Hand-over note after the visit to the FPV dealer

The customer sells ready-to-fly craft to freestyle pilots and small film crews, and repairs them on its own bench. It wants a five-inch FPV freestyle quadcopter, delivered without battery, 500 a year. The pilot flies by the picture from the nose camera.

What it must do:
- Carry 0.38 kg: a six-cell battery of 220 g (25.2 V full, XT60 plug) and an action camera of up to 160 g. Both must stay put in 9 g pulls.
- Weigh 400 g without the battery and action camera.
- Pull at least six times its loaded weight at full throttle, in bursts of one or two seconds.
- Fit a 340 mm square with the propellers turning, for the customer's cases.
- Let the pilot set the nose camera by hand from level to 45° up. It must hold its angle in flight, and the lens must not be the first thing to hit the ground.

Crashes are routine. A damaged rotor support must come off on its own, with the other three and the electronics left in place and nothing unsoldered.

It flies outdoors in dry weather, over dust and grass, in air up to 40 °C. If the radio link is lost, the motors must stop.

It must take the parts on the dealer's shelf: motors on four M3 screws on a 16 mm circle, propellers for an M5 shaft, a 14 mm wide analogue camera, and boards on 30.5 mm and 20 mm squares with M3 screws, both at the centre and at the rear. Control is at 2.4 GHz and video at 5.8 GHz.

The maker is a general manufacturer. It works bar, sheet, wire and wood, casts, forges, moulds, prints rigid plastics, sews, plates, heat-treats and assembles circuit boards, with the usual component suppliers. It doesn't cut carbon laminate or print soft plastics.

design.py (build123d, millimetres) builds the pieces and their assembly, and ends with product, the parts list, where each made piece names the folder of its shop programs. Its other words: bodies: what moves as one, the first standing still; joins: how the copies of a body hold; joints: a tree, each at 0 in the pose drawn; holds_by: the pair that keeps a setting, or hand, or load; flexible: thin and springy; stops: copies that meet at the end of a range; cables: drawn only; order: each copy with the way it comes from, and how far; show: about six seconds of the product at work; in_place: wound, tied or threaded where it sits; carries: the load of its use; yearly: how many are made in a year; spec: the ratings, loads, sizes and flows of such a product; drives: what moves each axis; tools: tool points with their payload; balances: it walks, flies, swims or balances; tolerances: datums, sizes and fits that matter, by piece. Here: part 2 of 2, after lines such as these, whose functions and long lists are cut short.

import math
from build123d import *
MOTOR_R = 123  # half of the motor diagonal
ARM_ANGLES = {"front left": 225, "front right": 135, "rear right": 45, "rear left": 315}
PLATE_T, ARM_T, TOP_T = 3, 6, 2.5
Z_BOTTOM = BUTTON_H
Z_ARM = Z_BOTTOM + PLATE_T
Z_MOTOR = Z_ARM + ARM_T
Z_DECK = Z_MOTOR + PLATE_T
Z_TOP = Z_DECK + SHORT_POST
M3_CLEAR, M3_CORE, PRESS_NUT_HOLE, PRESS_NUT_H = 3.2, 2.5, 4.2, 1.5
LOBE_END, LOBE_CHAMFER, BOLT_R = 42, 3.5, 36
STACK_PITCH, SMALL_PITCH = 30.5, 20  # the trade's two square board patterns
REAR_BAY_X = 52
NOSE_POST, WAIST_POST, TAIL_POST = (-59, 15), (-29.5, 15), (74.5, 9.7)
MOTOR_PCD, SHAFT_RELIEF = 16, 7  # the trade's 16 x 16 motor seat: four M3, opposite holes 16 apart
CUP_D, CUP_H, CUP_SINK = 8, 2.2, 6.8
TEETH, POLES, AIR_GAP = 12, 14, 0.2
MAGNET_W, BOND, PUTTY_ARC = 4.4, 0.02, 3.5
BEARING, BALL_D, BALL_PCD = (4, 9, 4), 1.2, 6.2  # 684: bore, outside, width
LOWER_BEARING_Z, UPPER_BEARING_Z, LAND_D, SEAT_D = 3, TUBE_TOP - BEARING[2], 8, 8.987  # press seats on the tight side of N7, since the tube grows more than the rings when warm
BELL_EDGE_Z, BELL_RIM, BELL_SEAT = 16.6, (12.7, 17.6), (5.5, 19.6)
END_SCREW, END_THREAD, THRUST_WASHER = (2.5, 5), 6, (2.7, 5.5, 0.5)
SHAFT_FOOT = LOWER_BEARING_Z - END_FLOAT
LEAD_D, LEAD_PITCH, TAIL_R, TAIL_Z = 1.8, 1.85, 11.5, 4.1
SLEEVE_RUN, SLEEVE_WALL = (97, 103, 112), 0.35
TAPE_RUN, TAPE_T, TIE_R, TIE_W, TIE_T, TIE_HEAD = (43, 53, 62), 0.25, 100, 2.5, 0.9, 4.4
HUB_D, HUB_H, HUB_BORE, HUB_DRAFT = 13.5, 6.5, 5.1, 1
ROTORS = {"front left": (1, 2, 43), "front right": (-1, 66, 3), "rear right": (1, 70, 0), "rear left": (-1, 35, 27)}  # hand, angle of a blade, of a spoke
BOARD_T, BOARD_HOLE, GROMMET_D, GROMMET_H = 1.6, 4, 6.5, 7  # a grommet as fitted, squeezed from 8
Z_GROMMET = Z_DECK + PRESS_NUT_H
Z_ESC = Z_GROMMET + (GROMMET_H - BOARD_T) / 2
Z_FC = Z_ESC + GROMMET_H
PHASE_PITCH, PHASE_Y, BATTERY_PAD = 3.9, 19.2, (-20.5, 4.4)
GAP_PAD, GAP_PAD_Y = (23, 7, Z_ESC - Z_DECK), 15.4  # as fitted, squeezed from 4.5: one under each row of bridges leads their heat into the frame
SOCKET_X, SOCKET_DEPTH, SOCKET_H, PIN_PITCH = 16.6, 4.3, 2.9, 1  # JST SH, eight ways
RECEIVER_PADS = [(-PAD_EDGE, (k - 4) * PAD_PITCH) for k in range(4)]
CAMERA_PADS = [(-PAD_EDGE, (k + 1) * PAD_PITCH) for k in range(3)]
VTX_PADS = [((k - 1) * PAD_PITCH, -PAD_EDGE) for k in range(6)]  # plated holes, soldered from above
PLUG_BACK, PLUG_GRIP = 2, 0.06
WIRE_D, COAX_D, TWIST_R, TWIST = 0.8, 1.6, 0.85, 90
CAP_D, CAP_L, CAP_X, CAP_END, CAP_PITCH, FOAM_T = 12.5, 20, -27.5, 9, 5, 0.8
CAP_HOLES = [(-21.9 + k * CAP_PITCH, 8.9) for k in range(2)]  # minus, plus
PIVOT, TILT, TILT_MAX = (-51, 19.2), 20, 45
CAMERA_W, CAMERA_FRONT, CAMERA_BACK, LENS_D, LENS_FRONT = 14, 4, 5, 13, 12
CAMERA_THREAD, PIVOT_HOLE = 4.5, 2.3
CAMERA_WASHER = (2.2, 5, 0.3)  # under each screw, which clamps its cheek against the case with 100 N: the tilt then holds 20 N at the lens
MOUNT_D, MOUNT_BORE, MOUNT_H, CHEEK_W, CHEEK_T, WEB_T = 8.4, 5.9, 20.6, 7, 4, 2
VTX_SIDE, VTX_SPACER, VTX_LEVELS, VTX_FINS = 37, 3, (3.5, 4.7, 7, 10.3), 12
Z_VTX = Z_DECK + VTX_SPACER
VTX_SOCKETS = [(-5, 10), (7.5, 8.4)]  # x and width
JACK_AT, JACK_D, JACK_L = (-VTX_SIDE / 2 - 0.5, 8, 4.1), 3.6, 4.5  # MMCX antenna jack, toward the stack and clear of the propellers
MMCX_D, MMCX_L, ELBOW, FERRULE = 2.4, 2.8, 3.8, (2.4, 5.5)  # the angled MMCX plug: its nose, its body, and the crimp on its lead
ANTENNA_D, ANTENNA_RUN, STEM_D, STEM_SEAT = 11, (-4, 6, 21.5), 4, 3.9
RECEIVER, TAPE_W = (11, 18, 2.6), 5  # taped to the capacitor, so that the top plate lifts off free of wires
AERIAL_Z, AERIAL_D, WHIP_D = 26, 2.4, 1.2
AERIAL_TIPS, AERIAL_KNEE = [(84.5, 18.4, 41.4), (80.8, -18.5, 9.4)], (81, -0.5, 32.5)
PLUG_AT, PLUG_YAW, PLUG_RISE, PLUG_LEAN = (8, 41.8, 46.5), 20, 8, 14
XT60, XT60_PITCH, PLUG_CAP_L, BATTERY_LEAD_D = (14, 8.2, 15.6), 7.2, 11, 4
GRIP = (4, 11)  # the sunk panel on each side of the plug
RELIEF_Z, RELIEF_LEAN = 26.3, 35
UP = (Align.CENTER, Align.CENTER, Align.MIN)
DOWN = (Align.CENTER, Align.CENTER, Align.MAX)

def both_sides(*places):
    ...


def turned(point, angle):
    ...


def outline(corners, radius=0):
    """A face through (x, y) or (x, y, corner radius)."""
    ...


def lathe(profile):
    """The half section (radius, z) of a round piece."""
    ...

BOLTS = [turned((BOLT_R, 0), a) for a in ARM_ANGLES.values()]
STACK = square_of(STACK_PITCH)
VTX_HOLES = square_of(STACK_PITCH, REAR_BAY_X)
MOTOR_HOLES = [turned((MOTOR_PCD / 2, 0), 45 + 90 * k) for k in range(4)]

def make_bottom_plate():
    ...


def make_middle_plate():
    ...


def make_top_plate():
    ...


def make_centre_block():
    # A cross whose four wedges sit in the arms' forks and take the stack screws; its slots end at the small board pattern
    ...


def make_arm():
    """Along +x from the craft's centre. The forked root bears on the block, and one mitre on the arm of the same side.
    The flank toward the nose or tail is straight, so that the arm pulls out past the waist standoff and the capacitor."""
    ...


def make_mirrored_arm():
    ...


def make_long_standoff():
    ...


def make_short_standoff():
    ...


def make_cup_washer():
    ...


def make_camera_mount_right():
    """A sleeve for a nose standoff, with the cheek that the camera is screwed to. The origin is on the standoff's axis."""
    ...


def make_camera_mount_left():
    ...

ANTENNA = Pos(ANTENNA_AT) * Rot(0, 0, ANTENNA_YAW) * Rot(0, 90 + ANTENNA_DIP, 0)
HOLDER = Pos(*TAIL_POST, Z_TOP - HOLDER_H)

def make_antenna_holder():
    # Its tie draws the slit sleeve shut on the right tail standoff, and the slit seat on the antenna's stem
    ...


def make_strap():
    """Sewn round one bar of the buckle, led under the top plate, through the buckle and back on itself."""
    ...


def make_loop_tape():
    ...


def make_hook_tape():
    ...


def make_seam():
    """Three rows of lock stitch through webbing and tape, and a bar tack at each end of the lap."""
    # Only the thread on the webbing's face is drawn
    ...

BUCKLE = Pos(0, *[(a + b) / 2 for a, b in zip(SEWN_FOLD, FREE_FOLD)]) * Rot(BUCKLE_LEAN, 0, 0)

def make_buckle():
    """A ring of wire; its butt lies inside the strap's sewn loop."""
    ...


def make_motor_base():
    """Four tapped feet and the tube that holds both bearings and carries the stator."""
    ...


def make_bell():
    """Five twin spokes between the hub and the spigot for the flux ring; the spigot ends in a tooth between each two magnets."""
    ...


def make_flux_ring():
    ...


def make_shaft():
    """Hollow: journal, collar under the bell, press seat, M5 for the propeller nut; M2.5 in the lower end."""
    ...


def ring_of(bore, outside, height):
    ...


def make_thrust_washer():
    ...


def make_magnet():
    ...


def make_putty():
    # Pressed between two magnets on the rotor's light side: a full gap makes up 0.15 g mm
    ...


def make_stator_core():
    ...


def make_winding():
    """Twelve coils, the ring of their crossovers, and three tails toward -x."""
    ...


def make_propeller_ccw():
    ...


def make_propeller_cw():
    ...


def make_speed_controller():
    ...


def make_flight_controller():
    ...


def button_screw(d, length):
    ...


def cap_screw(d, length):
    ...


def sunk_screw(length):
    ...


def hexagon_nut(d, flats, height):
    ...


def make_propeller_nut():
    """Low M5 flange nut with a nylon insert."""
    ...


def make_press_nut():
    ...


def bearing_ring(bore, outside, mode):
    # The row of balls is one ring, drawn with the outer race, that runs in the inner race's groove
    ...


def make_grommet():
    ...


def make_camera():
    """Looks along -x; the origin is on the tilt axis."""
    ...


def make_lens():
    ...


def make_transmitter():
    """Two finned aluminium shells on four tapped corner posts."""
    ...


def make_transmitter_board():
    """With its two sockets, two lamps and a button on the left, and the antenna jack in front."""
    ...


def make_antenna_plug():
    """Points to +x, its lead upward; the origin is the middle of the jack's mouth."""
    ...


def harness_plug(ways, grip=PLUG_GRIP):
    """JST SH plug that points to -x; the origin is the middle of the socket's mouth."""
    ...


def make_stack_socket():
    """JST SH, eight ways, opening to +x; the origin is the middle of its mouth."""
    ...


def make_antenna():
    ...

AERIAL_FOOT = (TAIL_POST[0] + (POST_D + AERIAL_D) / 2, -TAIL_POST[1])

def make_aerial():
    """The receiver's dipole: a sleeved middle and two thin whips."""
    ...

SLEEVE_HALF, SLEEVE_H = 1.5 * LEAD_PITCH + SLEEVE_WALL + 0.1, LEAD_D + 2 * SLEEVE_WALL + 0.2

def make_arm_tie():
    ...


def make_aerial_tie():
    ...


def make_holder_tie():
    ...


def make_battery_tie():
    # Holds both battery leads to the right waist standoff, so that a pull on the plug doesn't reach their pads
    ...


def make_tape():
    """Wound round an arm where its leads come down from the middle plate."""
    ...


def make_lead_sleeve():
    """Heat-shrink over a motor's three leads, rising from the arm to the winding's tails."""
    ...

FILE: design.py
def xt60_section(grow=0.0):
    _, thick, wide = XT60
    return Plane.YZ * outline([(-thick / 2 - grow, -wide / 2 - grow), (thick / 2 + grow, -wide / 2 - grow), (thick / 2 + grow, wide / 2 - 2.5 + grow / 2),
                              (1.6 + grow / 2, wide / 2 + grow), (-1.6 - grow / 2, wide / 2 + grow), (-thick / 2 - grow, wide / 2 - 2.5 + grow / 2)], 0.6)


def make_battery_plug():
    """XT60 with pins: a keyed shroud that opens to +x."""
    with BuildPart() as plug:
        extrude(xt60_section(), XT60[0], dir=(1, 0, 0))
        extrude(Pos(XT60[0] - 8, 0, 0) * xt60_section(-0.7), 8, dir=(1, 0, 0), mode=Mode.SUBTRACT)
        with Locations(*[Plane.YZ * Pos(0, side * XT60_PITCH / 2) for side in (-1, 1)]):
            Cylinder(1.75, XT60[0] - 1, align=UP)
        with Locations(*[(GRIP[0] / 2 + 0.8, side * XT60[1] / 2, -1) for side in (-1, 1)]):
            Box(GRIP[0], 1, GRIP[1], mode=Mode.SUBTRACT)
        with Locations(*[(1.2 * k + 1.4, 0, side * XT60[2] / 2) for k in range(4) for side in (-1, 1)]):
            Box(0.6, XT60[1] + 1, 0.6, mode=Mode.SUBTRACT)
    return plug.part


def make_plug_cap():
    with BuildPart() as cap:
        loft([xt60_section(), Pos(-PLUG_CAP_L, 0, 0) * xt60_section(-0.8)])
        with Locations(*[Plane.YZ * Pos(0, side * XT60_PITCH / 2) for side in (-1, 1)]):
            Cylinder(BATTERY_LEAD_D / 2 + 0.4, PLUG_CAP_L, align=DOWN, mode=Mode.SUBTRACT)
    return cap.part


def make_capacitor():
    r = CAP_D / 2
    with BuildPart() as can:
        revolve(lathe([(0, 0), (r, 0, 0.6), (r, CAP_L - 3.4), (r - 0.5, CAP_L - 2.6), (r, CAP_L - 1.8), (r, CAP_L, 0.6), (0, CAP_L)]), Axis.Z)
    return can.part


def block_of(length, width, height, corner=0.0):
    with BuildPart() as block:
        Box(length, width, height, align=UP)
        if corner:
            fillet(block.edges(), corner)
    return block.part


# ---------------------------------------------------------------- places
ARMS = [Rot(0, 0, angle) for angle in ARM_ANGLES.values()]
MOTORS = [arm * Pos(MOTOR_R, 0, Z_MOTOR) for arm in ARMS]
AXES = [Pos(motor.position) for motor in MOTORS]
BELLS = [axis * Rot(0, 0, spoke) for axis, (_, _, spoke) in zip(AXES, ROTORS.values())]
PROPELLERS = [(hand, axis * Pos(0, 0, BELL_SEAT[1]) * Rot(0, 0, blade)) for axis, (hand, blade, _) in zip(AXES, ROTORS.values())]
ACROSS_ARM = Location(Plane.YZ)
FLIP = Rot(180, 0, 0)
CAMERA = Pos(PIVOT[0], 0, PIVOT[1]) * Rot(0, TILT, 0)
CHEEKS = [CAMERA * Rot(90 * side, 0, 0) * Pos(0, 0, CAMERA_W / 2 + CHEEK_T) for side in (1, -1)]
VTX = Pos(REAR_BAY_X, 0, Z_VTX)
VTX_PLUG = VTX * Pos(VTX_SOCKETS[1][0], -VTX_SIDE / 2, VTX_LEVELS[0] - SOCKET_H / 2) * Rot(0, 0, -90)
SOCKETS = [Pos(SOCKET_X + SOCKET_DEPTH / 2, 0, z + BOARD_T + SOCKET_H / 2) for z in (Z_ESC, Z_FC)]
PLUG = Pos(PLUG_AT) * Rot(0, 0, PLUG_YAW) * Rot(0, -PLUG_RISE, 0) * Rot(-PLUG_LEAN, 0, 0)
Z_CAP = Z_ARM + FOAM_T + CAP_D / 2 - 0.2
RADIO = Pos(CAP_X - CAP_D / 2 - FOAM_T + 0.2, 0, Z_CAP) * Rot(0, -90, 0)  # its x points up, its z to the nose

if __name__ == "__main__":
    arm, mirrored_arm, long_post, short_post, cup = make_arm(), make_mirrored_arm(), make_long_standoff(), make_short_standoff(), make_cup_washer()
    base, bell, ring, shaft, magnet = make_motor_base(), make_bell(), make_flux_ring(), make_shaft(), make_magnet()
    core, winding, washer, sleeve, putty = make_stator_core(), make_winding(), make_thrust_washer(), make_lead_sleeve(), make_putty()
    outer, inner = bearing_ring(6, BEARING[1], Mode.ADD), bearing_ring(BEARING[0], 5.6, Mode.SUBTRACT)
    ccw, cw, propeller_nut = make_propeller_ccw(), make_propeller_cw(), make_propeller_nut()
    press_nut, grommet, stack_nut, spacer = make_press_nut(), make_grommet(), hexagon_nut(3, 5.5, 2.4), ring_of(M3_CLEAR, 5, VTX_SPACER)
    m3x10, m3x14, m3x30, end_screw = button_screw(3, 10), button_screw(3, 14), button_screw(3, 30), button_screw(*END_SCREW)
    corner_screw, waist_screw, camera_screw = sunk_screw(10), cap_screw(3, 8), cap_screw(2, 8)
    tape, arm_tie, stack_socket, stack_plug = make_tape(), make_arm_tie(), make_stack_socket(), harness_plug(8)
    camera_washer, foam_pad, gap_pad = ring_of(*CAMERA_WASHER), block_of(TAPE_W, CAP_L - 4, FOAM_T), block_of(*GAP_PAD)
    assembly = Compound(children=[
        Pos(0, 0, Z_BOTTOM) * make_bottom_plate(),  # Bottom plate-1
        Pos(0, 0, Z_ARM) * make_centre_block(),  # Centre block-1
        *[Pos(0, 0, Z_ARM) * place * arm for place in ARMS[0::2]],  # Arm
        *[Pos(0, 0, Z_ARM) * place * mirrored_arm for place in ARMS[1::2]],  # Mirrored arm
        Pos(0, 0, Z_MOTOR) * make_middle_plate(),  # Middle plate-1
        Pos(0, 0, Z_TOP) * make_top_plate(),  # Top plate-1
        *[Pos(x, y, Z_DECK) * press_nut for x, y in BOLTS + STACK],  # Press nut
        *[Pos(x, y, Z_BOTTOM) * FLIP * m3x14 for x, y in BOLTS],  # Arm bolt
        *[Pos(x, y, Z_BOTTOM) * FLIP * m3x30 for x, y in STACK],  # Stack screw
        *[Pos(x, y, Z_ARM) * long_post for x, y in both_sides(NOSE_POST, WAIST_POST)],  # Long standoff
        *[Pos(x, y, Z_DECK) * short_post for x, y in both_sides(TAIL_POST)],  # Short standoff
        *[Pos(x, y, Z_BOTTOM) * FLIP * m3x10 for x, y in both_sides(NOSE_POST, WAIST_POST)],  # Standoff screw
        *[Pos(x, y, Z_MOTOR) * FLIP * m3x10 for x, y in both_sides(TAIL_POST)],  # Standoff screw
        *[Pos(x, y, Z_TOP + TOP_T) * cup for x, y in both_sides(NOSE_POST, TAIL_POST)],  # Cup washer
        *[Pos(x, y, Z_TOP + TOP_T + CUP_H - 0.04) * corner_screw for x, y in both_sides(NOSE_POST, TAIL_POST)],  # Corner screw
        *[Pos(x, y, Z_TOP + TOP_T) * waist_screw for x, y in both_sides(WAIST_POST)],  # Waist screw
        *[place * base for place in MOTORS],  # Motor base
        *[place * core for place in MOTORS],  # Stator core
        *[place * winding for place in MOTORS],  # Stator winding
        *[place * Pos(0, 0, z) * outer for place in AXES for z in (LOWER_BEARING_Z, UPPER_BEARING_Z)],  # Bearing outer ring
        *[place * Pos(0, 0, z) * inner for place in AXES for z in (LOWER_BEARING_Z, UPPER_BEARING_Z)],  # Bearing inner ring
        *[place * shaft for place in BELLS],  # Motor shaft
        *[place * bell for place in BELLS],  # Bell
        *[place * ring for place in BELLS],  # Flux ring
        *[place * Rot(0, 0, 360 * k / POLES) * magnet for place in BELLS for k in range(POLES)],  # Magnet
        *[place * Rot(0, 0, 180 / POLES - PUTTY_ARC / 2) * putty for place in BELLS],  # Balancing putty
        *[place * Pos(0, 0, SHAFT_FOOT - THRUST_WASHER[2]) * washer for place in AXES],  # Thrust washer
        *[place * Pos(0, 0, SHAFT_FOOT - THRUST_WASHER[2]) * FLIP * end_screw for place in AXES],  # Shaft screw
        *[place * Pos(x, y, -ARM_T) * FLIP * m3x10 for place in MOTORS for x, y in MOTOR_HOLES],  # Motor screw
        *[place * ccw for hand, place in PROPELLERS if hand > 0],  # Propeller CCW
        *[place * cw for hand, place in PROPELLERS if hand < 0],  # Propeller CW
        *[place * Pos(0, 0, HUB_H) * propeller_nut for _, place in PROPELLERS],  # Propeller nut
        *[place * Pos(0, 0, Z_MOTOR) * sleeve for place in ARMS],  # Lead sleeve
        *[place * Pos(0, 0, Z_MOTOR) * tape for place in ARMS],  # Arm tape
        *[place * Pos(TIE_R, 0, Z_MOTOR) * Rot(0, 0, turn) * ACROSS_ARM * arm_tie for place, turn in zip(ARMS, (0, 180, 0, 180))],  # Arm tie
        *[Pos(x, y, Z_DECK) * gap_pad for x, y in both_sides((0, GAP_PAD_Y))],  # Thermal pad
        Pos(0, 0, Z_ESC) * make_speed_controller(),  # Speed controller-1
        Pos(0, 0, Z_FC) * make_flight_controller(),  # Flight controller-1
        *[Pos(x, y, Z_GROMMET + level * GROMMET_H) * grommet for level in (0, 1) for x, y in STACK],  # Grommet
        *[Pos(x, y, Z_GROMMET + 2 * GROMMET_H) * stack_nut for x, y in STACK],  # Stack nut
        *[place * stack_socket for place in SOCKETS],  # Stack socket
        *[place * stack_plug for place in SOCKETS],  # Stack plug
        Pos(CAP_X, CAP_END - CAP_L / 2, Z_ARM) * foam_pad,  # Capacitor pad-1
        Pos(CAP_X, CAP_END - CAP_L, Z_CAP) * Rot(-90, 0, 0) * make_capacitor(),  # Capacitor-1
        Pos(NOSE_POST[0], -NOSE_POST[1], Z_ARM) * make_camera_mount_left(),  # Camera mount left-1
        Pos(*NOSE_POST, Z_ARM) * make_camera_mount_right(),  # Camera mount right-1
        CAMERA * make_camera(),  # Camera-1
        CAMERA * make_lens(),  # Camera lens-1
        *[place * camera_washer for place in CHEEKS],  # Camera washer
        *[place * Pos(0, 0, CAMERA_WASHER[2]) * camera_screw for place in CHEEKS],  # Camera screw
        VTX * make_transmitter(),  # Video transmitter-1
        VTX * make_transmitter_board(),  # Transmitter board-1
        VTX_PLUG * harness_plug(len(VTX_PADS)),  # Transmitter plug-1
        VTX * Pos(JACK_AT) * make_antenna_plug(),  # Antenna plug-1
        *[Pos(x, y, Z_DECK) * spacer for x, y in VTX_HOLES],  # Transmitter spacer
        *[Pos(x, y, Z_MOTOR) * FLIP * m3x10 for x, y in VTX_HOLES],  # Transmitter screw
        HOLDER * make_antenna_holder(),  # Antenna holder-1
        ANTENNA * make_antenna(),  # Video antenna-1
        Pos(*TAIL_POST, Z_TOP - TIE_HEAD / 2 - 0.1) * make_holder_tie(),  # Holder tie-1
        RADIO * Pos(0, 0, -FOAM_T) * foam_pad,  # Receiver pad-1
        RADIO * block_of(*RECEIVER, 0.6),  # Receiver-1
        Location() * make_aerial(),  # Receiver aerial-1
        Pos(TAIL_POST[0], -TAIL_POST[1], AERIAL_Z) * make_aerial_tie(),  # Aerial tie-1
        Location() * make_strap(),  # Battery strap-1
        Location() * make_loop_tape(),  # Loop tape-1
        Location() * make_hook_tape(),  # Hook tape-1
        Location() * make_seam(),  # Strap seam-1
        BUCKLE * make_buckle(),  # Strap buckle-1
        PLUG * make_battery_plug(),  # Battery plug-1
        PLUG * make_plug_cap(),  # Plug cap-1
        Pos(*WAIST_POST, RELIEF_Z) * Rot(-RELIEF_LEAN, 0, 0) * make_battery_tie(),  # Battery tie-1
    ])


# ---------------------------------------------------------------- wiring
def cable(d, colour, points, first=None, last=None, end_body="frame"):
    """A lead through points; first and last are its directions where it is held."""
    points = [Vector(p) for p in points]
    legs = [(b - a).normalized() for a, b in zip(points, points[1:])]
    ways = [Vector(first) if first else legs[0], *(a + b for a, b in zip(legs, legs[1:])), Vector(last) if last else legs[-1]]
    bodies = ["frame"] * (len(points) - 1) + [end_body]
    through = [[body, [round(v, 2) for v in p], [round(v, 3) for v in way.normalized()]] for body, p, way in zip(bodies, points, ways)]
    return {"d": d, "finish": f"{colour} plastic", "through": through}


def at(place, *point):
    return (place * Pos(*point)).position


def motor_leads():
    """Three 20 AWG leads from the controller's side pads, over the arm bolt, under tape and sleeve to the winding's tails."""
    pad_z, flat_z = Z_ESC + BOARD_T + LEAD_D / 2, Z_MOTOR + LEAD_D / 2 + 0.05
    for angle in ARM_ANGLES.values():
        sx, sy = (math.copysign(1, v) for v in turned((1, 0), angle))
        for k in range(3):
            across = (1 - k) * LEAD_PITCH * sx * sy
            pad = (sx * (k + 0.5) * PHASE_PITCH, sy * PHASE_Y, pad_z)
            run = [(29.5, across + 3 * sx * sy, pad_z - 0.6), (BOLT_R, across + 0.6 * sx * sy, Z_DECK + 3.7), (TAPE_RUN[0], across, flat_z + PLATE_T + 0.2),
                   *((x, across, flat_z + 0.1) for x in (*TAPE_RUN[1:], SLEEVE_RUN[0] - 6)), (SLEEVE_RUN[0], across, Z_MOTOR + SLEEVE_H / 2),
                   (SLEEVE_RUN[1], across, Z_MOTOR + SLEEVE_H / 2 + 0.06),
                   (MOTOR_R - TAIL_R, across, Z_MOTOR + TAIL_Z - 0.5)]
            yield cable(LEAD_D, "black", [pad, *(turned(p, angle) for p in run)], first=(sx, sy * (0.55 - 0.1 * k), 0))


def battery_leads():
    z, into = Z_ESC + BOARD_T + BATTERY_LEAD_D / 2, at(PLUG, 1, 0, 0) - PLUG.position
    red = [(BATTERY_PAD[0], -BATTERY_PAD[1], z), (-32, -1.8, 21.5), (-38.2, 6.8, 22.2), (-38.3, 16.5, 24.8), (-32.5, 24.8, 28.7), (-21, 28.7, 34.5)]
    black = [(*BATTERY_PAD, z), (-30.6, 7.4, 23.2), (-34.8, 15.6, 26.8), (-31, 24.8, 33), (-18.5, 30, 43)]
    for colour, way, side in (("#a02228", red, -1), ("black", black, 1)):
        yield cable(BATTERY_LEAD_D, colour, [*way, at(PLUG, -PLUG_CAP_L, 0, side * XT60_PITCH / 2), at(PLUG, 0, 0, side * XT60_PITCH / 2)],
                    first=(-1, 0, 0), last=into)


def capacitor_leads():
    # The can's own legs, sleeved and bent up into their holes: 15 mm at most, through the board
    (minus, y), (plus, _) = CAP_HOLES
    black = [(CAP_X - CAP_PITCH / 2, CAP_END, Z_CAP), (-28.6, 10.7, 12.7), (-24, 10.2, 15.5), (minus, y, Z_ESC)]
    red = [(CAP_X + CAP_PITCH / 2, CAP_END, Z_CAP), (-23.6, 10.6, 12.7), (-19.4, 9.9, 15.5), (plus, y, Z_ESC)]
    return [cable(WIRE_D, colour, way, (0, 1, 0), (0, 0, 1)) for colour, way in (("black", black), ("red", red))]


def stack_harness():
    """Battery voltage, ground, four motor signals, the current signal and ground."""
    for k, colour in enumerate(("red", "black", "white", "white", "white", "white", "yellow", "black")):
        low, high = (at(socket, PLUG_BACK, (k - 3.5) * PIN_PITCH, 0) for socket in SOCKETS)
        yield cable(WIRE_D, colour, [low, (low + high) / 2 + (GROMMET_H / 2, 0, 0), high], (1, 0, 0), (-1, 0, 0))


def transmitter_harness():
    """Six twisted wires: two of 9 V and two of ground, which share the 1.3 A, video and control."""
    way = [Vector(p) for p in ((15.5, -10.4, 22.6), (22, -9.8, 24), (28, -10, 27.5), (35, -12.5, 29), (42, -16, 29.2), (48.5, -17.6, 29),
                               (53.3, -20.2, 27.6), (56.6, -23.8, 24.6))]
    for k, ((x, y), colour) in enumerate(zip(VTX_PADS, ("red", "red", "black", "black", "yellow", "green"))):
        pad, pin = Vector(x, y, Z_FC), at(VTX_PLUG, PLUG_BACK, (k - 2.5) * PIN_PITCH, 0)
        strand = [at(Location(Plane(p, x_dir=(b - a).cross(Axis.Z.direction), z_dir=b - a)), *turned((TWIST_R, 0, 0), (180, 240, 120, 300, 60, 0)[k] + TWIST * j))
                  for j, (a, p, b) in enumerate(zip([Vector(6, -13, 22), *way], way, [*way[1:], VTX_PLUG.position]))]
        drop = [pad + turned((out, 0, -down), 45 + 5 * k) for out, down in ((0.9, 2.1), (3.1, 3))]
        yield cable(WIRE_D, colour, [pad, *drop, *strand, pin + (-0.8, -3.3, 1.8), pin], (0, 0, -1), (0, 1, 0))

def camera_leads():
    """5 V, ground and video, with slack for the tilt."""
    for k, ((x, y), colour) in enumerate(zip(CAMERA_PADS, ("red", "black", "yellow"))):
        across = (k - 4) * PIN_PITCH
        way = [(x, y, Z_FC + BOARD_T + WIRE_D / 2), (-24, y - 1.5, 28.6), (-33, across + 0.5, 30.5), (-39, across, 24.8), at(CAMERA, CAMERA_BACK, across, 4)]
        yield cable(WIRE_D, colour, way, (-1, 0, 0), at(CAMERA, -1, 0, 0) - CAMERA.position, "camera")


def receiver_leads():
    """4.7 V, ground and the serial pair."""
    for k, ((x, y), colour) in enumerate(zip(RECEIVER_PADS, ("red", "black", "white", "yellow"))):
        across = k * PIN_PITCH - 8
        way = [(x, y, Z_FC + BOARD_T + WIRE_D / 2), (-30.5, across, 25.5), at(RADIO, RECEIVER[0] / 2, across, RECEIVER[2] / 2)]
        yield cable(WIRE_D, colour, way, (-1, 0, 0), (0, 0, -1))


def coaxial_leads():
    """The receiver's lead runs between the boards and under the top plate to its aerial; the transmitter's runs over its fins to its antenna."""
    radio = [at(RADIO, 1, -RECEIVER[1] / 2, RECEIVER[2] / 2), (-38.6, -12.2, 18), (-36.5, -11.6, 23.2), (-31, -10.5, 24.3), (-24, -10.3, 23), (-15, -10.6, 22.4),
             (-4.5, -14, 22.3), (4, -9.8, 22), (14, -7.2, 21.8), (21, -7.8, 20.3), (23.8, -12.3, 16.8), (24.6, -18, 18), (25.8, -19.6, 23.4), (28.6, -16, 28.3),
             (34.5, -13.8, 31.6), (42, -14, 31.8), (50, -15, 31.3), (62, -12.5, 30), (70.5, -5.6, 29.7),
             (Vector(*AERIAL_FOOT, AERIAL_Z + 2.8) + AERIAL_KNEE) / 2 - (AERIAL_D / 2, 0, 0)]
    crimp = at(VTX * Pos(JACK_AT), -ELBOW / 2, 0, FERRULE[1])
    video = [crimp, crimp + (1.8, 0, 4.2), crimp + (6.3, -0.1, 6), (48, 5.5, 32.2), (62, -0.5, 31.3), at(ANTENNA, 0, 0, ANTENNA_RUN[0])]
    return [cable(COAX_D, "light grey", radio), cable(COAX_D, "black", video, (0, 0, 1), at(ANTENNA, 0, 0, 1) - ANTENNA.position)]


CABLES = [*motor_leads(), *battery_leads(), *capacitor_leads(), *stack_harness(), *transmitter_harness(), *camera_leads(), *receiver_leads(), *coaxial_leads()]


# ---------------------------------------------------------------- product
def copies(name, first, last=None):
    return [f"{name}-{k}" for k in (range(1, first + 1) if last is None else range(first, last + 1))]


FRAME = {"material": "aluminium 7075-T6", "finish": "#2b2c2f anodised aluminium"}
BLACK_ALLOY = {"material": "aluminium 7075-T6", "finish": "#202124 anodised aluminium"}
GREEN_ALLOY = {"material": "aluminium 7075-T6", "finish": "#4f9a5c anodised aluminium"}
PRINTED = {"material": "PA12", "finish": "black plastic"}
PROPELLER = {"material": "PC", "finish": "#00c244 clear plastic"}
BLACK_STEEL = {"finish": "blackened steel"}
STATOR = "wound stator 2207, 12 slots, 1950 rpm/V, 25 V 40 A, for a brushless motor"
CAMERA_UNIT = "analogue nano camera 14 x 14, 5 V 0.5 W"
VTX_UNIT = "video transmitter 5.8 GHz 2.5 W, 7 to 26 V, in finned shells"
XT60_UNIT = "XT60 battery plug with cap, 60 A"
NYLON_TIE = {"bought": "cable tie 2.5 x 100", "material": "PA6", "finish": "black plastic", "flexible": True, "grams": 0.2}
FOAM_TAPE = {"bought": "double-sided foam tape 0.8", "material": "foam", "finish": "black foam", "grams": 0.1}
ARM_OF = ["Arm-1", "Mirrored arm-1", "Arm-2", "Mirrored arm-2"]
PROPELLER_OF = ["Propeller CCW-1", "Propeller CW-1", "Propeller CCW-2", "Propeller CW-2"]
UPWARD, DOWNWARD = [0, 0, 1], [0, 0, -1]


def magnets(n):
    return copies("Magnet", POLES * (n - 1) + 1, POLES * n)


def rotor_body(n):
    return [f"Bell-{n}", f"Flux ring-{n}", f"Motor shaft-{n}", *magnets(n), f"Balancing putty-{n}", *copies("Bearing inner ring", 2 * n - 1, 2 * n),
            f"Thrust washer-{n}", f"Shaft screw-{n}", PROPELLER_OF[n - 1], f"Propeller nut-{n}"]


def motor_joins(n):
    return [[f"Stator core-{n}", f"Motor base-{n}", "glue"], [f"Bell-{n}", f"Motor shaft-{n}", "press"], [f"Flux ring-{n}", f"Bell-{n}", "glue"],
            *[[magnet, f"Flux ring-{n}", "glue"] for magnet in magnets(n)], [f"Balancing putty-{n}", f"Flux ring-{n}", "glue"],
            *[[f"Bearing outer ring-{k}", f"Motor base-{n}", "press"] for k in (2 * n - 1, 2 * n)],
            [f"Shaft screw-{n}", f"Motor shaft-{n}", "glue"],  # removable thread locker
            [f"Arm tape-{n}", ARM_OF[n - 1], "glue"], [f"Arm tie-{n}", ARM_OF[n - 1], "tie"]]


def put(names, way, travel):
    return {"put": [names] if isinstance(names, str) else names, "from": way, "travel": travel}


def motor_steps(n):
    """When its glue has set, each rotor is spun on a balancing machine and trimmed with putty to 0.03 g mm (G6.3 at 30,000 rpm)."""
    bearing = lambda k: [f"Bearing outer ring-{k}", f"Bearing inner ring-{k}"]
    return [{"group": f"rotor {n}", "steps": [{"put": [f"Bell-{n}"]}, put(f"Motor shaft-{n}", DOWNWARD, 20), put(f"Flux ring-{n}", DOWNWARD, 15),
                                              put(magnets(n), DOWNWARD, 15), put(f"Balancing putty-{n}", DOWNWARD, 8)]},
            {"group": f"motor {n}", "steps": [{"put": [f"Motor base-{n}"]}, put(bearing(2 * n - 1), DOWNWARD, 10), put(bearing(2 * n), UPWARD, 8),
                                             put([f"Stator core-{n}", f"Stator winding-{n}", f"Lead sleeve-{n}"], UPWARD, 12), put(f"@rotor {n}", UPWARD, 16),
                                             put(f"Thrust washer-{n}", DOWNWARD, 6), put(f"Shaft screw-{n}", DOWNWARD, 10)]},
            put(f"@motor {n}", UPWARD, 10), put(copies("Motor screw", 4 * n - 3, 4 * n), DOWNWARD, 12)]


def board_steps(name, board, n, *more):
    return [{"group": name, "steps": [{"put": [board]}, put(f"Stack socket-{n}", UPWARD, 5), put(copies("Grommet", 4 * n - 3, 4 * n), UPWARD, 8), *more]},
            put(f"@{name}", UPWARD, 20)]


ALL = range(1, 5)
FLIGHT = lambda turns: {f"{name} rotor": 360 * turns for name in ROTORS}

product = {
    "name": "Five-inch FPV freestyle quadcopter",
    "yearly": 500,
    "pieces": {
        "Bottom plate": {"folder": "bottom_plate", **FRAME},
        "Middle plate": {"folder": "middle_plate", **FRAME},
        "Top plate": {"folder": "top_plate", **FRAME},
        "Centre block": {"folder": "centre_block", **FRAME},
        "Arm": {"folder": "arm", **FRAME},
        "Mirrored arm": {"folder": "mirrored_arm", **FRAME},
        "Long standoff": {"folder": "long_standoff", **BLACK_ALLOY},
        "Short standoff": {"folder": "short_standoff", **BLACK_ALLOY},
        "Cup washer": {"folder": "cup_washer", **BLACK_ALLOY},
        "Camera mount left": {"folder": "camera_mount_left", **PRINTED},
        "Camera mount right": {"folder": "camera_mount_right", **PRINTED},
        "Antenna holder": {"folder": "antenna_holder", **PRINTED},
        "Motor base": {"folder": "motor_base", **GREEN_ALLOY},
        "Bell": {"folder": "bell", **GREEN_ALLOY},
        "Flux ring": {"folder": "flux_ring", "material": "mild steel S235", "finish": "#d4d5d8 paint"},
        "Motor shaft": {"folder": "motor_shaft", "material": "stainless steel 420", "finish": "stainless steel"},
        "Thrust washer": {"folder": "thrust_washer", "material": "phosphor bronze", "finish": "bronze"},
        "Propeller CCW": {"folder": "propeller_ccw", **PROPELLER},
        "Propeller CW": {"folder": "propeller_cw", **PROPELLER},
        "Speed controller": {"folder": "speed_controller", "material": "FR4", "finish": "black plastic"},
        "Flight controller": {"folder": "flight_controller", "material": "FR4", "finish": "black plastic"},
        "Battery strap": {"folder": "battery_strap", "material": "fabric", "finish": "#26272b fabric"},
        "Strap buckle": {"folder": "strap_buckle", "material": "spring steel", "finish": "#5d5c5b nickel"},
        "Loop tape": {"bought": "sew-on loop tape 20 mm", "material": "fabric", "finish": "#1c1d20 fabric", "grams": 0.8},
        "Hook tape": {"bought": "sew-on hook tape 20 mm", "material": "fabric", "finish": "#1c1d20 fabric", "grams": 0.5},
        "Strap seam": {"bought": "aramid sewing thread, tex 70", "material": "fabric", "finish": "#c9a23a fabric", "grams": 0.15},
        "Stator core": {"bought": STATOR, "material": "electrical steel M270-35A", "finish": "#3d5a45 paint", "grams": 7.5},
        "Stator winding": {"bought": STATOR, "material": "copper", "finish": "copper", "grams": 6},
        "Magnet": {"bought": "arc magnet N52H, 7 x 4.4 x 1.6", "material": "neodymium", "finish": "nickel", "grams": 0.36},
        "Balancing putty": {"bought": "two-part epoxy balancing putty", "material": "resin", "finish": "#2f6fb5 plastic", "grams": 0.012},
        "Bearing outer ring": {"bought": "BEARING 684"},
        "Bearing inner ring": {"bought": "BEARING 684"},
        "Shaft screw": {"bought": "ISO7380 M2.5x5"},
        "Motor screw": {"bought": "ISO7380 M3x10", **BLACK_STEEL},
        "Propeller nut": {"bought": "low flange lock nut M5 with nylon insert", "material": "steel", "finish": "#55524e steel", "grams": 1.4,
                          "threads": [{"male": False, "d": 5, "pitch": 0.8, "from": [0, 0, 0], "to": [0, 0, 5.4]}]},
        "Press nut": {"bought": "CLINCH M3", **BLACK_STEEL},  # the hardened grade, for sheet up to 90 HRB: the plate's metal flows into its groove
        "Arm bolt": {"bought": "ISO7380 M3x14", **BLACK_STEEL},
        "Stack screw": {"bought": "ISO7380 M3x30", **BLACK_STEEL},
        "Standoff screw": {"bought": "ISO7380 M3x10", **BLACK_STEEL},
        "Corner screw": {"bought": "ISO10642 M3x10", **BLACK_STEEL},
        "Waist screw": {"bought": "ISO4762 M3x8", **BLACK_STEEL},
        "Camera screw": {"bought": "ISO4762 M2x8", **BLACK_STEEL},
        "Camera washer": {"bought": "ISO7089 M2", **BLACK_STEEL},
        "Transmitter screw": {"bought": "ISO7380 M3x10", **BLACK_STEEL},
        "Stack nut": {"bought": "ISO4032 M3", "finish": "#1678a8 anodised aluminium"},
        "Grommet": {"bought": "damping grommet M3 for a 4 mm hole", "material": "silicone", "finish": "#1485b5 rubber", "grams": 0.15},
        "Transmitter spacer": {"bought": "nylon spacer 3.2 x 5 x 3", "material": "PA6", "finish": "black plastic", "grams": 0.05},
        "Stack socket": {"bought": "JST SH socket SM08B-SRSS-TB, 1 A", "material": "PA6", "finish": "#e8e2d0 plastic", "grams": 0.2},
        "Stack plug": {"bought": "JST SH plug SHR-08V, 1 A", "material": "PA6", "finish": "white plastic", "grams": 0.3},
        "Transmitter plug": {"bought": "JST SH plug SHR-06V, 1 A", "material": "PA6", "finish": "white plastic", "grams": 0.3},
        "Capacitor": {"bought": "electrolytic capacitor 1000 uF 35 V, low ESR, 12.5 x 20", "material": "aluminium", "finish": "black plastic", "grams": 4},
        "Thermal pad": {"bought": "soft thermal gap pad 23 x 7 x 4.5, 6 W/mK, insulating, one face adhesive", "material": "silicone", "finish": "#26272b rubber", "grams": 2.3},
        "Capacitor pad": FOAM_TAPE,
        "Receiver pad": {**FOAM_TAPE, "bought": "double-sided foam pad 0.8, 5 x 16"},
        "Camera": {"bought": CAMERA_UNIT, "material": "ABS", "finish": "black plastic", "grams": 3.3,
                   "threads": [{"male": False, "d": 2, "pitch": 0.4, "from": [0, side * CAMERA_W / 2, 0],
                                "to": [0, side * (CAMERA_W / 2 - CAMERA_THREAD), 0]} for side in (-1, 1)]},
        "Camera lens": {"bought": CAMERA_UNIT, "material": "glass", "finish": "#30343c glass", "grams": 0.04},
        "Video transmitter": {"bought": VTX_UNIT, "material": "aluminium", "finish": "#b3202f anodised aluminium", "grams": 14,
                              "threads": [{"male": False, "d": 3, "pitch": 0.5, "from": [x, y, 0], "to": [x, y, VTX_LEVELS[2]]} for x, y in STACK]},
        "Transmitter board": {"bought": VTX_UNIT, "material": "FR4", "finish": "#d8d0b8 plastic", "grams": 5},
        "Video antenna": {"bought": "stubby antenna 5.8 GHz, circular, with MMCX lead", "material": "PC", "finish": "black plastic", "grams": 3},
        "Antenna plug": {"bought": "angled MMCX plug, crimped on the antenna's lead", "material": "brass", "finish": "gold", "grams": 0.4},
        "Receiver": {"bought": "ELRS radio receiver 2.4 GHz, 5 V 0.5 W, sleeved", "material": "FR4", "finish": "black plastic", "grams": 0.8},
        "Receiver aerial": {"bought": "T dipole antenna 2.4 GHz with U.FL lead", "material": "PVC", "finish": "black plastic", "grams": 1},
        "Battery plug": {"bought": XT60_UNIT, "material": "PA6", "finish": "#f0b414 plastic", "grams": 3.5},
        "Plug cap": {"bought": XT60_UNIT, "material": "PA6", "finish": "#4a4d54 plastic", "grams": 0.7},
        "Lead sleeve": {"bought": STATOR, "material": "HDPE", "finish": "black plastic", "flexible": True, "grams": 0.1},
        "Arm tape": {"bought": "cloth tape 19 mm", "material": "fabric", "finish": "#303134 fabric", "grams": 0.3},
        "Arm tie": NYLON_TIE,
        "Aerial tie": {**NYLON_TIE, "bought": "cable tie 2.5 x 80"},
        "Holder tie": {**NYLON_TIE, "bought": "cable tie 2.5 x 120"},
        "Battery tie": {**NYLON_TIE, "bought": "cable tie 2.5 x 150"},
    },
    "tolerances": {"Motor base": {"features": [{"at": [SEAT_D / 2, 0, z + BEARING[2] / 2], "size": "JS6"} for z in (LOWER_BEARING_Z, UPPER_BEARING_Z)]}},
    "bodies": {"frame": ["Bottom plate-1"], **{f"{name} rotor": rotor_body(n) for n, name in zip(ALL, ROTORS)},
               "camera": ["Camera-1", "Camera lens-1", *copies("Camera screw", 2), *copies("Camera washer", 2)]},
    "joins": [
        *[[nut, "Middle plate-1", "press"] for nut in copies("Press nut", 8)],
        *[join for n in ALL for join in motor_joins(n)],
        ["Camera mount left-1", "Long standoff-1", "press"], ["Camera mount right-1", "Long standoff-2", "press"],  # the slit sleeves go on by hand
        *[[f"Camera screw-{n}", "Camera-1", "glue"] for n in (1, 2)],  # removable thread locker of the kind made for plastics, since the case is ABS
        *[[f"Stack nut-{n}", f"Stack screw-{n}", "glue"] for n in ALL],  # removable thread locker
        ["Antenna holder-1", "Short standoff-2", "press"], ["Holder tie-1", "Antenna holder-1", "tie"], ["Battery tie-1", "Long standoff-4", "tie"],
        ["Video antenna-1", "Antenna holder-1", "press"],  # pushed into a slit seat that the tie then clamps
        ["Aerial tie-1", "Short standoff-1", "tie"], ["Aerial tie-1", "Receiver aerial-1", "tie"],
        ["Stack socket-1", "Speed controller-1", "solder"], ["Stack socket-2", "Flight controller-1", "solder"],
        # The plugs are held by their contacts' friction and pull out by hand
        ["Stack plug-1", "Stack socket-1", "press"], ["Stack plug-2", "Stack socket-2", "press"], ["Transmitter plug-1", "Transmitter board-1", "press"],
        ["Antenna plug-1", "Transmitter board-1", "press"],
        *[[pad, "Middle plate-1", "glue"] for pad in copies("Thermal pad", 2)],  # by its adhesive face
        ["Capacitor pad-1", "Bottom plate-1", "glue"], ["Capacitor-1", "Capacitor pad-1", "glue"],
        ["Receiver pad-1", "Capacitor-1", "glue"], ["Receiver-1", "Receiver pad-1", "glue"],
        *[[name, "Battery strap-1", "sew"] for name in ("Loop tape-1", "Hook tape-1", "Strap seam-1")],  # the buckle is captive in the sewn eye
        ["Battery strap-1", "Top plate-1", "linked"],  # closed round the plate, in whose notches it can slide
    ],
    "joints": [
        *[{"name": f"{name} rotor", "type": "hinge", "on": "frame", "moves": f"{name} rotor", "at": list(axis.position), "axis": [0, 0, hand]}
          for axis, (name, (hand, _, _)) in zip(AXES, ROTORS.items())],
        {"name": "camera tilt", "type": "hinge", "on": "frame", "moves": "camera", "at": [PIVOT[0], 0, PIVOT[1]], "axis": [0, 1, 0],
         "range": [-TILT, TILT_MAX - TILT], "holds_by": ["Camera-1", "Camera mount left-1"]},
    ],
    "stops": [{"joint": "camera tilt", "at": end, "between": ["Camera-1", "Camera mount left-1"]} for end in (-TILT, TILT_MAX - TILT)],
    # 1950 rpm/V gives 4.9 mN m an ampere: 20 A lasting, 40 A peak; 30,000 rpm with the propeller on.
    "drives": [{"joint": f"{name} rotor", "by": [f"Stator core-{n}", f"Flux ring-{n}"], "rated": 0.1, "peak": 0.2, "speed": 180000,
                "brake": False} for n, name in zip(ALL, ROTORS)],
    "tools": [{"on": "Top plate-1", "at": [0, 0, Z_TOP + TOP_T], "payload_kg": 0.38}],  # a six-cell battery and an action camera
    "balances": True,
    # Rails.  Battery, sold apart: six cells, 22.2 V (25.2 V full); 9 A in a hover, 60 A lasting and 160 A for a second or two, by the XT60 and
    #           two 12 AWG leads to the speed controller. The four motors share the 60 A: one may take its 20 A while the others take less.
    #           The 1000 uF capacitor and a surge clamp on each board keep the rail under the 40 V of the bridges and the 36 V of the converters.
    # the flight controller watches voltage and current, and pulling the plug cuts everything.
    #         Speed controller: 10 V 0.6 A for its gate drivers, and from that 3.3 V 0.1 A for its four processors.
    #         Flight controller, fed 0.8 A at battery voltage by the stack harness: 9 V 1.3 A; 5 V 0.4 A; from that or from USB 4.7 V 0.3 A, and 3.3 V 0.17 A.
    # Motors: each on three half bridges of the speed controller (40 A peak) by three 20 AWG leads; commutated by back-EMF, no encoder or brake.
    # Stack harness: four throttle signals down; battery voltage and the shunts' current signal up. Gyro and accelerometer: on the flight controller, by SPI.
    # Receiver: 4.7 V and a serial pair by four wires, its aerial by the grey coaxial lead; loss of its signal stops the motors, which stay off until armed by radio.
    # Camera: 5 V and video by three wires. Transmitter: 9 V, overlaid video and control by six wires, its antenna by the black coaxial lead.
    "cables": CABLES,
    # Screws into metal get removable thread locker. Every joint is soldered from above, in the open:
    #   on the bench, the capacitor's legs into the speed controller and the transmitter's harness into the flight controller;
    #   before the flight controller goes on, the motor and battery leads; after it, the camera's and the receiver's, on its top face.
    # The strap, its tapes and its buckle are sewn together on the bench, and go in as one, tail first. The propellers go on last.
    "order": [
        {"put": ["Bottom plate-1"]}, put("Centre block-1", UPWARD, 10),
        *[put(name, [*turned((1, 0), angle), 0], 45) for name, angle in zip(ARM_OF, ARM_ANGLES.values())],
        {"group": "deck", "steps": [{"put": ["Middle plate-1"]}, put(copies("Press nut", 8), UPWARD, 5)]}, put("@deck", UPWARD, 10),
        put(copies("Arm bolt", 4), DOWNWARD, 16), put(copies("Stack screw", 4), DOWNWARD, 32),
        put(copies("Long standoff", 4) + copies("Short standoff", 2), UPWARD, 12), put(copies("Standoff screw", 6), DOWNWARD, 12),
        *[step for n in ALL for step in motor_steps(n)],
        put(copies("Thermal pad", 2), UPWARD, 20),
        put("Capacitor pad-1", UPWARD, 30), *board_steps("speed controller", "Speed controller-1", 1, put("Capacitor-1", DOWNWARD, 10)),
        {"group": "plug", "steps": [{"put": ["Battery plug-1", "Plug cap-1"]}]}, put("@plug", [0, 1, 0], 10), {"put": ["Battery tie-1"], "in_place": "tied"},
        put("Receiver pad-1", [-1, 0, 0], 35), put("Receiver-1", [-1, 0, 0], 35),
        put(copies("Transmitter spacer", 4), UPWARD, 10), put(["Video transmitter-1", "Transmitter board-1"], UPWARD, 20),
        put(copies("Transmitter screw", 4), DOWNWARD, 12),
        {"group": "antenna", "steps": [{"put": ["Antenna holder-1"]}, put("Video antenna-1", list(at(ANTENNA, 0, 0, 1) - ANTENNA.position), 10)]},
        put("@antenna", UPWARD, 14), {"put": ["Holder tie-1"], "in_place": "tied"}, put("Antenna plug-1", [-1, 0, 0], 4),
        put("Receiver aerial-1", [1, 0, 0], 2), {"put": ["Aerial tie-1"], "in_place": "tied"},
        *board_steps("flight controller", "Flight controller-1", 2),
        put(copies("Stack plug", 2), [1, 0, 0], 6), put("Transmitter plug-1", [0, -1, 0], 6),
        {"group": "camera", "steps": [{"put": ["Camera-1", "Camera lens-1"]}, put("Camera mount left-1", [0, -1, 0], 5),
                                      put("Camera mount right-1", [0, 1, 0], 5),
                                      *[put(f"{name}-{n}", [0, side, 0], 10) for n, side in ((1, -1), (2, 1)) for name in ("Camera washer", "Camera screw")]]},
        put("@camera", UPWARD, 32), put(copies("Stack nut", 4), UPWARD, 6),
        {"put": copies("Arm tape", 4), "in_place": "wound"}, {"put": copies("Arm tie", 4), "in_place": "tied"},
        put("Top plate-1", UPWARD, 12), put(copies("Cup washer", 4), UPWARD, 5), put(copies("Corner screw", 4) + copies("Waist screw", 2), UPWARD, 12),
        put("Strap buckle-1", [0, -1, 0], 10),
        *[{"put": [name], "in_place": "threaded"} for name in ("Battery strap-1", "Loop tape-1", "Hook tape-1", "Strap seam-1")],
        put(PROPELLER_OF, UPWARD, 15), put(copies("Propeller nut", 4), UPWARD, 8),
    ],
    "show": [{"move": {"camera tilt": -TILT}, "seconds": 0.7}, {"move": {"camera tilt": TILT_MAX - TILT}, "seconds": 1},
             {"move": FLIGHT(1), "seconds": 1.3}, {"move": {**FLIGHT(7), "camera tilt": 0}, "seconds": 3, "steady": True}],
    "spec": {"grams": 400, "volts": 25.2, "mates": [["Arm-1", f"PCD {MOTOR_PCD}"], ["Middle plate-1", f"holes {STACK_PITCH}"]],
             "loads": [{"on": "Motor base-1", "newtons": 17, "way": UPWARD, "at": list(AXES[0].position)}]},
    "carries": [{"on": ["Top plate-1"], "newtons": 45}],
}
